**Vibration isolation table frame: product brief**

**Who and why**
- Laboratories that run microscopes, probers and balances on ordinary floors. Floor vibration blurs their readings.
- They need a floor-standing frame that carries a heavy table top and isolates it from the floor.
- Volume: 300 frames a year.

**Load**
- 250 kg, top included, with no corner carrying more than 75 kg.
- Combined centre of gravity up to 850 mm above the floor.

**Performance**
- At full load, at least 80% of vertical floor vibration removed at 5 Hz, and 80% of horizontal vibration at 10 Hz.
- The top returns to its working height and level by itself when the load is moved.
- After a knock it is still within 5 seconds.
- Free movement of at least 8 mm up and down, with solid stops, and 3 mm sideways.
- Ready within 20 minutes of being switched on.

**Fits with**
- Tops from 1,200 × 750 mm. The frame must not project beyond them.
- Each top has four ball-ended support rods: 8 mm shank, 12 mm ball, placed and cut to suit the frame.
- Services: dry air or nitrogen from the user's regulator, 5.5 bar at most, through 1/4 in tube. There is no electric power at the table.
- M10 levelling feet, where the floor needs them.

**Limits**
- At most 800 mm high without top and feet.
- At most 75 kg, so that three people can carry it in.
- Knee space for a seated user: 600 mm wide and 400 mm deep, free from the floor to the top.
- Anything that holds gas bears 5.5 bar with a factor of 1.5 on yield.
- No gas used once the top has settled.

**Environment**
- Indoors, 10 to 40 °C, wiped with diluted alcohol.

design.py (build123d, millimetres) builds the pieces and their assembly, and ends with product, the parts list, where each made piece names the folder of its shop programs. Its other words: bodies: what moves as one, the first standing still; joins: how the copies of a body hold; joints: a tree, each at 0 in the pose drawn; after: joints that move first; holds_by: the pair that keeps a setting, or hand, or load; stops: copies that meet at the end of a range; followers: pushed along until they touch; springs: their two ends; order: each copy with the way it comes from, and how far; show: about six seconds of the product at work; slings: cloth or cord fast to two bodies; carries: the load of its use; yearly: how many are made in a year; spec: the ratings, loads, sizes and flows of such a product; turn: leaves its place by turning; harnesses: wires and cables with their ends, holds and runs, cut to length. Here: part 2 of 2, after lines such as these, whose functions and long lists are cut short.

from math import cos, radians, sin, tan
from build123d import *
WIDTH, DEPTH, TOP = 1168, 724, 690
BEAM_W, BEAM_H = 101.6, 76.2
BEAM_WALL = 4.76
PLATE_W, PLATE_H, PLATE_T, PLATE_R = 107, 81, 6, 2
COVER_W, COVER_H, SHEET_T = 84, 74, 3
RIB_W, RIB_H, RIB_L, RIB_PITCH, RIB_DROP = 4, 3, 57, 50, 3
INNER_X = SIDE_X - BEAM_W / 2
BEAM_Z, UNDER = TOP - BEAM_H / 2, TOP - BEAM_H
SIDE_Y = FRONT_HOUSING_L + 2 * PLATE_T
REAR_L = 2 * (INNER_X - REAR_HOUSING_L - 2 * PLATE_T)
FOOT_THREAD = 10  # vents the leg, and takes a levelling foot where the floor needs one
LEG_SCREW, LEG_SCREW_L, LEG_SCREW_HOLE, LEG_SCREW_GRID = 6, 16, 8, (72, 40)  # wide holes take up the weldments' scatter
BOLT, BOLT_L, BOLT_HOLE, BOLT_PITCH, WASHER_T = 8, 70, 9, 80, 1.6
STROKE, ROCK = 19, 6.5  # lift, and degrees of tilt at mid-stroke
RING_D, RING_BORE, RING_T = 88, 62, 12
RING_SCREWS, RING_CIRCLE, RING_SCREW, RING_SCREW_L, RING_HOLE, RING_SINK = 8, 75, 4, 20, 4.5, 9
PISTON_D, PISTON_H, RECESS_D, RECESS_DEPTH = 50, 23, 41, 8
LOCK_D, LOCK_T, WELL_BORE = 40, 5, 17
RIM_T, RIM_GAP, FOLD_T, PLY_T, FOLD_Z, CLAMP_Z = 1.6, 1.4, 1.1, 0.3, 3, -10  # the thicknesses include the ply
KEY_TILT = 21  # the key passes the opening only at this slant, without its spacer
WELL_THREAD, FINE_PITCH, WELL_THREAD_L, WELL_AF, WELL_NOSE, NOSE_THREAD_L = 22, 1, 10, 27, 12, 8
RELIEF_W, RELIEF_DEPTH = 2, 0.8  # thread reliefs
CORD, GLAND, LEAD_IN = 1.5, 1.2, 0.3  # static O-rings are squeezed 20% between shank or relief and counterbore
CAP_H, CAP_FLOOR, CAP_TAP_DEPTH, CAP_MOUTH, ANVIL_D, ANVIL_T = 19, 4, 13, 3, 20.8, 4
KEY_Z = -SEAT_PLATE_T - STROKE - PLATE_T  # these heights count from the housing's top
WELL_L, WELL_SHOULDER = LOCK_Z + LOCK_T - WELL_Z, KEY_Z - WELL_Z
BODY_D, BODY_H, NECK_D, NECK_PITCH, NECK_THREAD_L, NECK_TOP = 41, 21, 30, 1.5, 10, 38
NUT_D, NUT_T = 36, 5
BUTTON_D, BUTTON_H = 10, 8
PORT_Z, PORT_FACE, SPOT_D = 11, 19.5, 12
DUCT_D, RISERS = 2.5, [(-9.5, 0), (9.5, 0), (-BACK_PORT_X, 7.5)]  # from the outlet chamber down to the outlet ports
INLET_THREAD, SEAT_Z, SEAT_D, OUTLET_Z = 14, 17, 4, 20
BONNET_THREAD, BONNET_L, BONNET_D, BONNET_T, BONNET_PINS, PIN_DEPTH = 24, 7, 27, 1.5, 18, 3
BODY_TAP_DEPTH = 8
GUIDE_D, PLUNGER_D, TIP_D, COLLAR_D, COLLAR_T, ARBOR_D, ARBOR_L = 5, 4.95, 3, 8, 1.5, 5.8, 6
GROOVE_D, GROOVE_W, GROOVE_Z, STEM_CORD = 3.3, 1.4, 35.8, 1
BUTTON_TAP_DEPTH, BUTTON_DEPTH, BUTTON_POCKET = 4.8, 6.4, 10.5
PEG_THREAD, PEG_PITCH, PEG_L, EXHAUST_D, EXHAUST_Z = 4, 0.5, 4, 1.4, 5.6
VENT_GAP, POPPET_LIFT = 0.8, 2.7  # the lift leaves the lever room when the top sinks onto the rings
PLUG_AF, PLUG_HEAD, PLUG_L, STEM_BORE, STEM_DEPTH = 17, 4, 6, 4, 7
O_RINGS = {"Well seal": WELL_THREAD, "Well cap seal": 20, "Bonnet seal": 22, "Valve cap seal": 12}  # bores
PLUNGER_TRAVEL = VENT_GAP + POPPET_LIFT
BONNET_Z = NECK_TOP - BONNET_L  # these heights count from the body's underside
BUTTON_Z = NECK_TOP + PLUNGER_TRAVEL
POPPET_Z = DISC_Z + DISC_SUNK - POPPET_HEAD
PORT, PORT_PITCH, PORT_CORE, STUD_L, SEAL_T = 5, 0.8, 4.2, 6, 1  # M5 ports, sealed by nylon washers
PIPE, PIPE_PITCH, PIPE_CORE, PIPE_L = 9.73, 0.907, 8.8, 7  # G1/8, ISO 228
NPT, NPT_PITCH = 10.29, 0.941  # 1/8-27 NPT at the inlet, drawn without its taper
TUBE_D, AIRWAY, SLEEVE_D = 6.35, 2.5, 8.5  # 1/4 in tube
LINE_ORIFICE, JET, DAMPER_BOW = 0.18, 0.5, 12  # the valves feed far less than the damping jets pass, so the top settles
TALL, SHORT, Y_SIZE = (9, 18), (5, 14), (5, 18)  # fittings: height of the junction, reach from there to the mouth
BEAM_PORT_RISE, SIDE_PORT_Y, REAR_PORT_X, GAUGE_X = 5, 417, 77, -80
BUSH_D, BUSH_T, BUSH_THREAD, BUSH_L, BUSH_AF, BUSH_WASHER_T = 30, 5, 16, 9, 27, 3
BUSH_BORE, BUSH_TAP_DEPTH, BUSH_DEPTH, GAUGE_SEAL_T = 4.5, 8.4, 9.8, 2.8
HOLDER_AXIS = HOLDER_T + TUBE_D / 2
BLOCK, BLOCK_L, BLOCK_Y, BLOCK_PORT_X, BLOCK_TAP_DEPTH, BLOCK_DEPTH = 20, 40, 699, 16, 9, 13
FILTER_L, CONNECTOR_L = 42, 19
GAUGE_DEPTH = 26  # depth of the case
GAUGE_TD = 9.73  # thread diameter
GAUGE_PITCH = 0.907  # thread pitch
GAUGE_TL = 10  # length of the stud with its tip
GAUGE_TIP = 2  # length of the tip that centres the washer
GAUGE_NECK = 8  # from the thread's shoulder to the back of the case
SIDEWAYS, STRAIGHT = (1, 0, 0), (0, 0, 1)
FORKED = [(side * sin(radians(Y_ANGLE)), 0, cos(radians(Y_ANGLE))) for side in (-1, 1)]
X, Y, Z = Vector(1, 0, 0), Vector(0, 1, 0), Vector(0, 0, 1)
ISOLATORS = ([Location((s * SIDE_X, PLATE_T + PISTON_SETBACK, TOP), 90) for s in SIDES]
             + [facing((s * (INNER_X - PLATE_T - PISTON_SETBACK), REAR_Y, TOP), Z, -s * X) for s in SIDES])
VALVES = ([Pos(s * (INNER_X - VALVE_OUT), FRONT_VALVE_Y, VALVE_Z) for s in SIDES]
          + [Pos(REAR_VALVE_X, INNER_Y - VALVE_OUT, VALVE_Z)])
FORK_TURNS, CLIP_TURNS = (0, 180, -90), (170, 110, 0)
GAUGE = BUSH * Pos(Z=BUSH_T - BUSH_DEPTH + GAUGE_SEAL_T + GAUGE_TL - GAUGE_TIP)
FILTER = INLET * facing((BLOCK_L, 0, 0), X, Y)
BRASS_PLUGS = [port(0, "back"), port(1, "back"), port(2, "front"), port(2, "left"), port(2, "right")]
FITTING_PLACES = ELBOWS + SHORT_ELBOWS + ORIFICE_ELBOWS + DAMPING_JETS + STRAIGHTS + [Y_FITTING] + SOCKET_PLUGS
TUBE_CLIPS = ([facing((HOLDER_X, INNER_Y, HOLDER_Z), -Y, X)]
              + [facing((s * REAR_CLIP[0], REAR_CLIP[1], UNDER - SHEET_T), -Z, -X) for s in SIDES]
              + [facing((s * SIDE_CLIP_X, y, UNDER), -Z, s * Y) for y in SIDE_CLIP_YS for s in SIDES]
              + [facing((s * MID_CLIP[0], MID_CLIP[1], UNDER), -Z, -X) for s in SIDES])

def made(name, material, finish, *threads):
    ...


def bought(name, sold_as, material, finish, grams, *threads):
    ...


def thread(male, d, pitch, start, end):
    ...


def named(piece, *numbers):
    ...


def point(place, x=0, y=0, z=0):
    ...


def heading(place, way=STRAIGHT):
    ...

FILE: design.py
def put(what, way, travel=30):
    return {"put": [what] if isinstance(what, str) else what, "from": list(way), "travel": travel}


def group(name, first, *steps):
    return {"group": name, "steps": [{"put": [first]}, *steps]}


FITTINGS = dict(zip(named("Elbow", 1, 2) + named("Short elbow", *range(1, 8)) + named("Orifice elbow", 1, 2, 3) + named("Damping jet", 1, 2, 3, 4)
                    + named("Straight fitting", 1, 2) + ["Y fitting-1"] + named("Socket plug", 1, 2, 3, 4), FITTING_PLACES))
PLUGS = dict(zip(named("Brass plug", 1, 2, 3, 4, 5), BRASS_PLUGS))


def screw_in(*names):
    """Fittings and socket plugs go in on their washers, the sealant-coated plugs without."""
    for name in names:
        way = heading((FITTINGS | PLUGS)[name])
        if name in FITTINGS:
            yield put(f"Port washer-{list(FITTINGS).index(name) + 1}", way, 15)
        yield put(name, way, 15)


def housing_steps(n, near, far):
    """The seat is welded in, faced, drilled and tapped while the tube is open; then it is washed, closed and leak-tested."""
    along = Vector(heading(ISOLATORS[n - 1], SIDEWAYS))
    return group(f"housing {n}", HOUSINGS[n - 1], {"put": [f"Seat plate-{n}"], "path": [list(-15 * Z), list(-100 * along)]},
                 put(near, -along), put(far, along))


def isolator_steps(n):
    """The well goes in aslant, one lug after the other. A hexagon key holds it while the lock ring is tightened; its threads take thread lock."""
    place = ISOLATORS[n - 1]
    hook = [(0, -6, 0), (0, 0, 20), (0, 13, 6), 50 * Z.rotate(Axis.X, KEY_TILT)]
    return [group(f"well {n}", f"Well-{n}", put(f"Well cap seal-{n}", -Z), put(f"Bearing plate-{n}", -Z), put(f"Well cap-{n}", -Z),
                  put(f"Limit key-{n}", Z, 60), put(f"Well seal-{n}", Z, 60)),
            {"put": [f"@well {n}"], "path": [heading(place, move) for move in hook],
             "turn": {"at": point(place, y=-WELL_AF / 2, z=KEY_Z + PLATE_T), "axis": heading(place, SIDEWAYS), "angle": KEY_TILT}},
            put(f"Spacer ring-{n}", Z, 60),
            group(f"diaphragm {n}", f"Diaphragm ply-{n}", put(f"Diaphragm-{n}", -Z)),
            *[put(piece, Z) for piece in (f"@diaphragm {n}", f"Piston-{n}", f"Lock ring-{n}", f"Clamp ring-{n}")],
            put(named("Ring screw", *range((n - 1) * RING_SCREWS + 1, n * RING_SCREWS + 1)), Z)]


def valve_steps(n, way, *ports):
    """The O-rings are greased. The valve slides into its fork, and the nut is turned inside the clip."""
    return [group(f"poppet {n}", f"Poppet-{n}", put(f"Seat disc-{n}", Z)),
            group(f"cap {n}", f"Valve cap-{n}", put(f"Valve cap seal-{n}", Z)),
            group(f"plunger {n}", f"Plunger-{n}", put(f"Stem seal-{n}", Z), put(f"Bonnet-{n}", Z), put(f"Button-{n}", Z), put(f"Bonnet seal-{n}", -Z)),
            group(f"valve {n}", f"Valve body-{n}", put(f"@poppet {n}", -Z), put(f"Poppet spring-{n}", -Z), put(f"@cap {n}", -Z),
                  put(f"Plunger spring-{n}", Z), put(f"@plunger {n}", Z), *screw_in(*ports)),
            group(f"clip {n}", f"Lever clip-{n}", put(f"Valve nut-{n}", heading(Rot(Z=CLIP_TURNS[n - 1]), -X), 50)),
            put(f"@valve {n}", way, 70), put(f"@clip {n}", Z)]


def mouth(name, size, way=SIDEWAYS):
    junction, reach = size
    centre = FITTINGS[name] * Pos(Z=SEAL_T + junction)
    return {"on": name, "by": "fitting", "at": point(centre, *(reach * Vector(way))), "out": heading(centre, way)}


def hose(name, colour, start, end, *run, **clipped):
    """Between its ends: free lengths, clips by their copy's name, and points where the fitter leads it."""
    clips = {f"Tube clip-{n}": place for n, place in enumerate(TUBE_CLIPS, 1)}
    return {"name": name, "ends": {"a": start, "b": end}, "runs": [["a", *run, "b"]],
            "holds": {c: {"by": c, "at": point(clips[c], z=HOLDER_AXIS), "along": heading(clips[c], SIDEWAYS), **clipped}
                      for c in run if isinstance(c, str)},
            "cables": [{"kind": f"{colour} PU hose {TUBE_D}x4", "d": TUBE_D, "from": "a", "to": "b"}]}


def under_edge(side):
    return [side * (INNER_X + 5), SIDE_Y + 120, UNDER - 7]


STEEL, PAINT, ALUMINIUM, BRASS = "mild steel S235", "#16254a paint", "aluminium 6061-T6", "brass C360"
WELDED = ("Left beam", "Right beam", "Rear beam", "Front housing", "Rear housing", "Seat plate", "Bulkhead", "End plate", "Front cover", "Rib", "Floor plate",
          "Valve bracket", "Inlet block", "Leg pad", "Leg plate", "Front leg", "Rear leg", "Side brace", "Rear brace", "Brace flange",
          "Foot plate", "Crush tube")
STUD, PLUG_STUD = thread(True, PORT, PORT_PITCH, 0, -STUD_L), thread(True, PORT, PORT_PITCH, 0, SEAL_T - STUD_L)
PIPE_STUD = thread(True, PIPE, PIPE_PITCH, 0, -PIPE_L)
GAUGE_NAME = "back-entry pressure gauge 40, 0 to 10 bar, G1/8"
SIDE_BEAMS = {1: "Left beam-1", 2: "Right beam-1"}
HOUSINGS = named("Front housing", 1, 2) + named("Rear housing", 1, 2)
EACH_ISOLATOR, EACH_VALVE = list(enumerate(ISOLATORS, 1)), list(enumerate(VALVES, 1))
GROSS_LOAD, SUPPLY_BAR = 3000, 5.5  # newtons, table top included: on four pistons of 24 cm2 it floats at 3.1 bar
AFLOAT = 84  # the gauge's pointer at 3.1 bar, degrees


def flow(valve, start, end, opened):
    return {"of": "air", "bar": SUPPLY_BAR, "in": start, "out": end, "open": {f"valve {valve}": opened}, "shut": {f"valve {valve}": VENT_GAP}}


def pose(plunger, lift, gauge, seconds, tilt=0):
    pistons = {f"lift {n}.{way}": value for n, _ in EACH_ISOLATOR for way, value in (("slide", lift), ("turn", tilt))}
    return {"move": {f"valve {n}": plunger for n, _ in EACH_VALVE} | pistons | {"gauge": gauge}, "seconds": seconds}


product = {
    "name": "Pneumatic vibration isolation table frame",
    "yearly": 300,
    "pieces": {
        **{name: made(name, STEEL, PAINT)[name] for name in WELDED},
        **made("Rear beam", STEEL, PAINT, {"male": False, "d": BUSH_THREAD, "pitch": FINE_PITCH,
                                           "from": [REAR_L / 2 + GAUGE_X, -BEAM_W / 2, BEAM_PORT_RISE],
                                           "to": [REAR_L / 2 + GAUGE_X, BEAM_WALL - BEAM_W / 2, BEAM_PORT_RISE]}),
        **made("Diaphragm", "rubber NBR", "black rubber"),
        **made("Diaphragm ply", "fabric", "grey fabric"),
        **made("Clamp ring", ALUMINIUM, "aluminium"),
        **made("Piston", ALUMINIUM, "aluminium"),
        **made("Lock ring", "phosphor bronze", "bronze", thread(False, WELL_THREAD, FINE_PITCH, 0, LOCK_T)),
        **made("Spacer ring", ALUMINIUM, "aluminium"),
        **made("Limit key", STEEL, "zinc steel"),
        **made("Well", "free-cutting steel 11SMnPb30", "zinc steel", thread(True, WELL_THREAD, FINE_PITCH, 0, NOSE_THREAD_L),
               thread(True, WELL_THREAD, FINE_PITCH, WELL_L, WELL_L - WELL_THREAD_L)),
        **made("Well cap", "free-cutting steel 11SMnPb30", "zinc steel", thread(False, WELL_THREAD, FINE_PITCH, CAP_H - CAP_MOUTH, CAP_H - CAP_TAP_DEPTH)),
        **made("Bearing plate", "tool steel O1", "blackened steel"),
        **made("Valve body", BRASS, "brass", thread(True, NECK_D, NECK_PITCH, NECK_TOP, NECK_TOP - NECK_THREAD_L),
               thread(False, BONNET_THREAD, FINE_PITCH, NECK_TOP - RELIEF_W, NECK_TOP - BODY_TAP_DEPTH), thread(False, INLET_THREAD, FINE_PITCH, RELIEF_W, BODY_TAP_DEPTH)),
        **made("Valve cap", BRASS, "brass", thread(True, INLET_THREAD, FINE_PITCH, PLUG_L, RELIEF_W)),
        **made("Bonnet", BRASS, "brass", thread(True, BONNET_THREAD, FINE_PITCH, -BONNET_L, -RELIEF_W)),
        **made("Valve nut", BRASS, "brass", thread(False, NECK_D, NECK_PITCH, 0, NUT_T)),
        **made("Poppet", BRASS, "brass"),
        **made("Button", BRASS, "brass", thread(False, PEG_THREAD, PEG_PITCH, 0, BUTTON_TAP_DEPTH)),
        **made("Seat disc", "rubber NBR", "black rubber"),
        **made("Plunger", "stainless steel 303", "stainless steel",
               thread(True, PEG_THREAD, PEG_PITCH, BUTTON_Z - BONNET_Z + PEG_L, BUTTON_Z - BONNET_Z + GROOVE_W)),
        **made("Plunger spring", "stainless steel 304", "stainless steel"),
        **made("Poppet spring", "stainless steel 304", "stainless steel"),
        **made("Lever clip", "stainless steel 304", "stainless steel"),
        **made("Gauge bush", ALUMINIUM, "aluminium", thread(True, BUSH_THREAD, FINE_PITCH, -BUSH_L, -RELIEF_W), thread(False, PIPE, PIPE_PITCH, BUSH_T, BUSH_T - BUSH_TAP_DEPTH)),
        **made("Nameplate", "aluminium 5052-H32", "aluminium"),
        "Ring screw": {"bought": f"ISO10642 M{RING_SCREW}x{RING_SCREW_L}", "finish": "stainless steel"},
        "Leg screw": {"bought": f"ISO7380 M{LEG_SCREW}x{LEG_SCREW_L}"},
        "Leg washer": {"bought": f"ISO7089 M{LEG_SCREW}", "finish": "blackened steel"},
        "Brace bolt": {"bought": f"ISO4017 M{BOLT}x{BOLT_L}", "finish": "blackened steel"},
        "Brace washer": {"bought": f"ISO7089 M{BOLT}", "finish": "blackened steel"},
        "Brace nut": {"bought": f"ISO4032 M{BOLT}", "finish": "blackened steel"},
        "Port washer": {"bought": f"NYLON M{PORT}", "finish": "white plastic"},
        **{name: {"bought": f"ORING {bore}x{CORD}", "material": "rubber NBR"} for name, bore in O_RINGS.items()},
        "Stem seal": {"bought": f"ORING {GROOVE_D}x{STEM_CORD}", "material": "rubber NBR"},
        "Bush washer": {"bought": f"NYLON M{BUSH_THREAD}", "finish": "white plastic"},
        **bought("Gauge seal", "sealing ring for G1/8 gauge stud, EN 837", "copper", "copper", 0.9),
        **bought("Damping jet", f"swivel elbow fitting M5 with screened {JET} mm orifice, 1/4 in tube, 10 bar", "brass", "brass", 9, STUD),
        **bought("Elbow", "swivel elbow fitting M5, 1/4 in tube, 10 bar", "brass", "brass", 8, STUD),
        **bought("Short elbow", "compact swivel elbow fitting M5, 1/4 in tube, 10 bar", "brass", "brass", 6, STUD),
        **bought("Orifice elbow", f"swivel elbow fitting M5 with screened {LINE_ORIFICE} mm orifice, 1/4 in tube, 10 bar", "brass", "brass", 9, STUD),
        **bought("Straight fitting", "straight fitting M5, 1/4 in tube, 10 bar", "brass", "brass", 8, STUD),
        **bought("Y fitting", "swivel Y fitting M5, 1/4 in tube, 10 bar", "brass", "brass", 13, STUD),
        **bought("Socket plug", "port plug M5, nickel-plated brass, hexagon socket", "brass", "nickel", 1.5, STUD),
        **bought("Brass plug", "port plug M5, brass, sealant coated", "brass", "brass", 2, PLUG_STUD),
        **bought("Filter", "in-line air filter, 1/8 NPT in, G1/8 out, 5 micron, 10 bar", "aluminium", "aluminium", 22, PIPE_STUD,
                 thread(False, NPT, NPT_PITCH, FILTER_L, FILTER_L - BLOCK_TAP_DEPTH)),
        **bought("Inlet connector", "push-in pneumatic fitting 1/8 NPT, 1/4 in tube, 10 bar", "brass", "nickel", 14, thread(True, NPT, NPT_PITCH, 0, -PIPE_L)),
        **bought("Tube clip", "self-adhesive clip for 1/4 in tube", "PVC", "#c9c7b4 plastic", 5),
        **bought("Gauge stem", GAUGE_NAME, "brass", "brass", 23, thread(True, GAUGE_TD, GAUGE_PITCH, 0, GAUGE_TIP - GAUGE_TL)),
        **bought("Gauge case", GAUGE_NAME, STEEL, "black paint", 47),
        **bought("Gauge dial", GAUGE_NAME, "aluminium", "white paint", 1.5),
        **bought("Gauge pointer", GAUGE_NAME, "aluminium", "black paint", 0.15),
    },
    "bodies": {
        "frame": ["Rear beam-1"],
        **{f"piston {n}": [f"{piece}-{n}" for piece in ("Piston", "Lock ring", "Spacer ring", "Limit key", "Well", "Well seal", "Well cap seal", "Bearing plate", "Well cap")]
           for n, _ in EACH_ISOLATOR},
        **{f"plunger {n}": [f"Plunger-{n}", f"Stem seal-{n}", f"Button-{n}"] for n, _ in EACH_VALVE},
        **{f"poppet {n}": [f"Poppet-{n}", f"Seat disc-{n}"] for n, _ in EACH_VALVE},
        "pointer": ["Gauge pointer-1"],
    },
    "joins": [
        # MIG welds; those round the chambers are continuous and leak-tested; the beads are not drawn
        *[[a, b, "weld"] for n, side in SIDE_BEAMS.items() for a, b in (
            (f"Bulkhead-{n}", side), (f"Front housing-{n}", f"Bulkhead-{n}"), (f"End plate-{n}", f"Front housing-{n}"), (f"End plate-{n + 2}", side),
            (f"Bulkhead-{n + 2}", "Rear beam-1"), (f"Rear housing-{n}", f"Bulkhead-{n + 2}"),
            (f"Rear housing-{n}", f"Bulkhead-{n + 4}"), (f"Bulkhead-{n + 4}", side),
            (f"Front cover-{n}", f"End plate-{n}"), (f"Rib-{2 * n - 1}", f"Front cover-{n}"), (f"Rib-{2 * n}", f"Front cover-{n}"),
            (f"Floor plate-{n}", f"Rear housing-{n}"), (f"Valve bracket-{n}", f"Front housing-{n}"),
            (f"Leg pad-{n}", f"Front housing-{n}"), (f"Leg pad-{n + 2}", side),
            (f"Leg plate-{n}", f"Front leg-{n}"), (f"Leg plate-{n + 2}", f"Rear leg-{n}"),
            (f"Foot plate-{n}", f"Front leg-{n}"), (f"Foot plate-{n + 2}", f"Rear leg-{n}"),
            (f"Crush tube-{2 * n - 1}", f"Rear leg-{n}"), (f"Crush tube-{2 * n}", f"Rear leg-{n}"),
            (f"Side brace-{n}", f"Front leg-{n}"), (f"Side brace-{n}", f"Rear leg-{n}"), (f"Brace flange-{n}", "Rear brace-1"))],
        *[[f"Seat plate-{n}", HOUSINGS[n - 1], "weld"] for n, _ in EACH_ISOLATOR],
        ["Valve bracket-3", "Rear beam-1", "weld"], ["Inlet block-1", "Rear beam-1", "weld"],
        *[[f"Diaphragm-{n}", f"Diaphragm ply-{n}", "overmould"] for n, _ in EACH_ISOLATOR],
        *[[f"Seat disc-{n}", f"Poppet-{n}", "glue"] for n, _ in EACH_VALVE],
        *[[copy, "Rear beam-1", "glue"] for copy in ("Nameplate-1", *named("Tube clip", 1, 8, 9))],
        *[[f"Tube clip-{n + k}", on, "glue"] for n, side in SIDE_BEAMS.items() for k, on in ((1, f"Floor plate-{n}"), (3, side), (5, side))],
    ],
    "joints": [
        *[{"name": f"lift {n}", "type": "turn-slide", "on": "frame", "moves": f"piston {n}", "at": point(p, z=FOLD_Z - STROKE / 4), "axis": list(Z), "about": list(Y),
           "range": {"slide": [0, STROKE], "turn": [-ROCK, ROCK]}, "after": {f"lift {n}.slide": STROKE / 2}, "holds_by": "load"} for n, p in EACH_ISOLATOR],
        *[{"name": f"valve {n}", "type": "slide", "on": "frame", "moves": f"plunger {n}", "at": point(p, z=GROOVE_Z), "axis": list(-Z),
           "range": [0, PLUNGER_TRAVEL]} for n, p in EACH_VALVE],
        *[{"name": f"inlet {n}", "type": "slide", "on": "frame", "moves": f"poppet {n}", "at": point(p, z=PLUG_L), "axis": list(-Z),
           "range": [0, POPPET_LIFT]} for n, p in EACH_VALVE],
        {"name": "gauge", "type": "hinge", "on": "frame", "moves": "pointer", "at": point(GAUGE, z=GAUGE_NECK + GAUGE_DEPTH), "axis": list(Y),
         "range": [0, 270], "holds_by": "load"},
    ],
    "stops": [
        *[{"joint": f"lift {n}.slide", "at": 0, "between": [f"Well cap-{n}", HOUSINGS[n - 1]]} for n, _ in EACH_ISOLATOR],
        *[{"joint": f"lift {n}.slide", "at": STROKE, "between": [f"Limit key-{n}", f"Seat plate-{n}"]} for n, _ in EACH_ISOLATOR],
        *[{"joint": f"valve {n}", "at": at, "between": [f"{piece}-{n}", f"Bonnet-{n}"]}
          for n, _ in EACH_VALVE for at, piece in ((0, "Plunger"), (PLUNGER_TRAVEL, "Button"))],
        *[{"joint": f"inlet {n}", "at": 0, "between": [f"Seat disc-{n}", f"Valve body-{n}"]} for n, _ in EACH_VALVE],
    ],
    "followers": [{"joint": f"inlet {n}", "between": [f"Seat disc-{n}", f"Plunger-{n}"], "toward": -1} for n, _ in EACH_VALVE],
    # A rolling seal, clamped to both bodies; it centres the piston and is no stop
    "slings": [[f"{layer}-{n}", "frame", f"piston {n}"] for n, _ in EACH_ISOLATOR for layer in ("Diaphragm", "Diaphragm ply")],
    "springs": [
        *[{"copy": f"Plunger spring-{n}", "from": ["frame", point(p, z=OUTLET_Z)], "to": [f"plunger {n}", point(p, z=BONNET_Z - COLLAR_T)]} for n, p in EACH_VALVE],
        *[{"copy": f"Poppet spring-{n}", "from": ["frame", point(p, z=PLUG_L)], "to": [f"poppet {n}", point(p, z=POPPET_Z)]} for n, p in EACH_VALVE],
    ],
    "harnesses": [
        hose("Left supply", "blue", mouth("Straight fitting-2", SHORT, STRAIGHT), mouth("Straight fitting-1", SHORT, STRAIGHT),
             122, "Tube clip-8", 195, "Tube clip-2", 208, "Tube clip-4", 180, "Tube clip-6", 248, under_edge(-1)),
        hose("Right supply", "blue", mouth("Short elbow-3", SHORT), mouth("Y fitting-1", Y_SIZE, FORKED[1]),
             190, "Tube clip-9", 195, "Tube clip-3", 208, "Tube clip-5", 180, "Tube clip-7", 241, under_edge(1)),
        hose("Left outlet", "yellow", mouth("Elbow-1", TALL), mouth("Orifice elbow-1", TALL), 278),
        hose("Right outlet", "yellow", mouth("Elbow-2", TALL), mouth("Orifice elbow-2", TALL), 278),
        # The rear valve takes its two hoses before it slides into its fork; the clip and the far end follow
        hose("Rear supply", "blue", mouth("Y fitting-1", Y_SIZE, FORKED[0]), mouth("Short elbow-2", SHORT), 534, "Tube clip-1", 56,
             after="Tube clip-1") | {"after": "@clip 2"},
        hose("Rear outlet", "blue", mouth("Short elbow-1", SHORT), mouth("Orifice elbow-3", TALL) | {"after": "@clip 3"}, 95) | {"after": "@clip 2"},
        *[hose(f"Damper {n}", "blue", mouth(f"Damping jet-{n}", TALL), mouth(f"Short elbow-{n + 3}", SHORT), length)
          for n, length in enumerate((113, 113, 118, 118), 1)],
    ],
    "order": [
        # After its last weld each weldment is washed, drained, dried and coated; no jet or fitting goes in before that
        *[housing_steps(n, f"End plate-{n}", f"Bulkhead-{n}") for n in (1, 2)],
        *[housing_steps(n, f"Bulkhead-{n + 2}", f"Bulkhead-{n}") for n in (3, 4)],
        group("upper frame", "Rear beam-1",
              *[step for n, out in ((1, -X), (2, X)) for step in (
                  put(f"@housing {n + 2}", out), put(f"Floor plate-{n}", -Z), put(SIDE_BEAMS[n], out), put(f"End plate-{n + 2}", Y),
                  put(f"@housing {n}", -Y), put(f"Front cover-{n}", -Y), put(f"Valve bracket-{n}", -out))],
              put(named("Rib", 1, 2, 3, 4), -Y), put("Valve bracket-3", -Y), put(named("Leg pad", 1, 2, 3, 4) + ["Inlet block-1"], -Z)),
        *[group(f"trestle {n}", f"Side brace-{n}", put(f"Front leg-{n}", -Y), put(f"Rear leg-{n}", Y), put(named("Leg plate", n, n + 2), Z),
                put(named("Foot plate", n, n + 2), -Z), put(named("Crush tube", 2 * n - 1, 2 * n), inward, 60)) for n, inward in ((1, X), (2, -X))],
        group("cross brace", "Rear brace-1", put("Brace flange-1", -X), put("Brace flange-2", X)),
        {"put": ["@trestle 1"]}, put("@cross brace", X), put("@trestle 2", X),
        *[step for pair, out in (((1, 2), -X), ((3, 4), X)) for step in (
            put(named("Brace bolt", *pair), -out, 80), put(named("Brace washer", *pair), out), put(named("Brace nut", *pair), out))],
        put("@upper frame", Z), *[put(named(piece, *range(1, 17)), -Z) for piece in ("Leg washer", "Leg screw")],
        *[step for n, _ in EACH_ISOLATOR for step in isolator_steps(n)],
        *screw_in(*named("Orifice elbow", 1, 2, 3), *named("Damping jet", 1, 2, 3, 4), *named("Short elbow", 3, 4, 5, 6, 7), "Straight fitting-2"),
        *valve_steps(1, X, "Socket plug-1", "Socket plug-2", "Brass plug-1", "Straight fitting-1", "Elbow-1"),
        *valve_steps(2, -X, "Socket plug-3", "Socket plug-4", "Brass plug-2", "Y fitting-1", "Elbow-2"),
        *valve_steps(3, -Y, "Brass plug-3", "Brass plug-4", "Brass plug-5", "Short elbow-1", "Short elbow-2"),
        # Filter and connector are sealed and locked by anaerobic thread sealant, which is no piece
        put("Filter-1", X), put("Inlet connector-1", X),
        put("Bush washer-1", -Y), put("Gauge bush-1", -Y), put("Gauge seal-1", -Y), put(["Gauge stem-1", "Gauge case-1", "Gauge dial-1", "Gauge pointer-1"], -Y),
        put(["Nameplate-1", "Tube clip-1"], -Y), *[put(clip, -Z) for clip in named("Tube clip", *range(2, 10))],
    ],
    "show": [
        pose(PLUNGER_TRAVEL, 0, 0, 0.3), pose(PLUNGER_TRAVEL, 0, AFLOAT, 0.8), pose(0, 0.8 * STROKE, AFLOAT, 1.2), pose(VENT_GAP, STROKE / 2, AFLOAT, 0.7),
        *[pose(VENT_GAP, STROKE / 2, AFLOAT, 0.5, tilt) for tilt in (4, -4, 0)],
        pose(0, STROKE / 2, AFLOAT, 0.3), pose(0, 0, AFLOAT, 0.9), pose(0, 0, 0, 0.7),
    ],
    "carries": [{"on": named("Bearing plate", 1, 2, 3, 4), "newtons": GROSS_LOAD}],
    "spec": {
        "size": [WIDTH, DEPTH + SHEET_T + RIB_H, TOP + RIM_GAP + RING_T], "bar": SUPPLY_BAR, "range_c": [10, 40], "watts": 0,
        "mates": [["Inlet connector-1", "push-in for 6.35 mm tube"], ["Filter-1", "1/8 NPT"], ["Gauge bush-1", "G1/8"],
                  *[[foot, f"M{FOOT_THREAD}"] for foot in named("Foot plate", 1, 2, 3, 4)],
                  *[[well, "support rod well"] for well in named("Well", 1, 2, 3, 4)]],
        "loads": [{"in": chamber, "bar": SUPPLY_BAR} for chamber in ("Left beam-1", "Right beam-1", "Rear beam-1", *HOUSINGS)],
        "flows": [  # from the inlet to each load chamber, and from each valve's outlet to its exhaust
            *[flow(min(n, 3), point(FILTER, z=FILTER_L + 2), point(p, x=PISTON_D, z=-BEAM_H / 2), PLUNGER_TRAVEL) for n, p in EACH_ISOLATOR],
            *[flow(n, point(p, *RISERS[0], PORT_Z), point(p, 0, BUTTON_D / 2 - 1, BUTTON_Z + EXHAUST_Z), 0) for n, p in EACH_VALVE],
        ],
    },
}
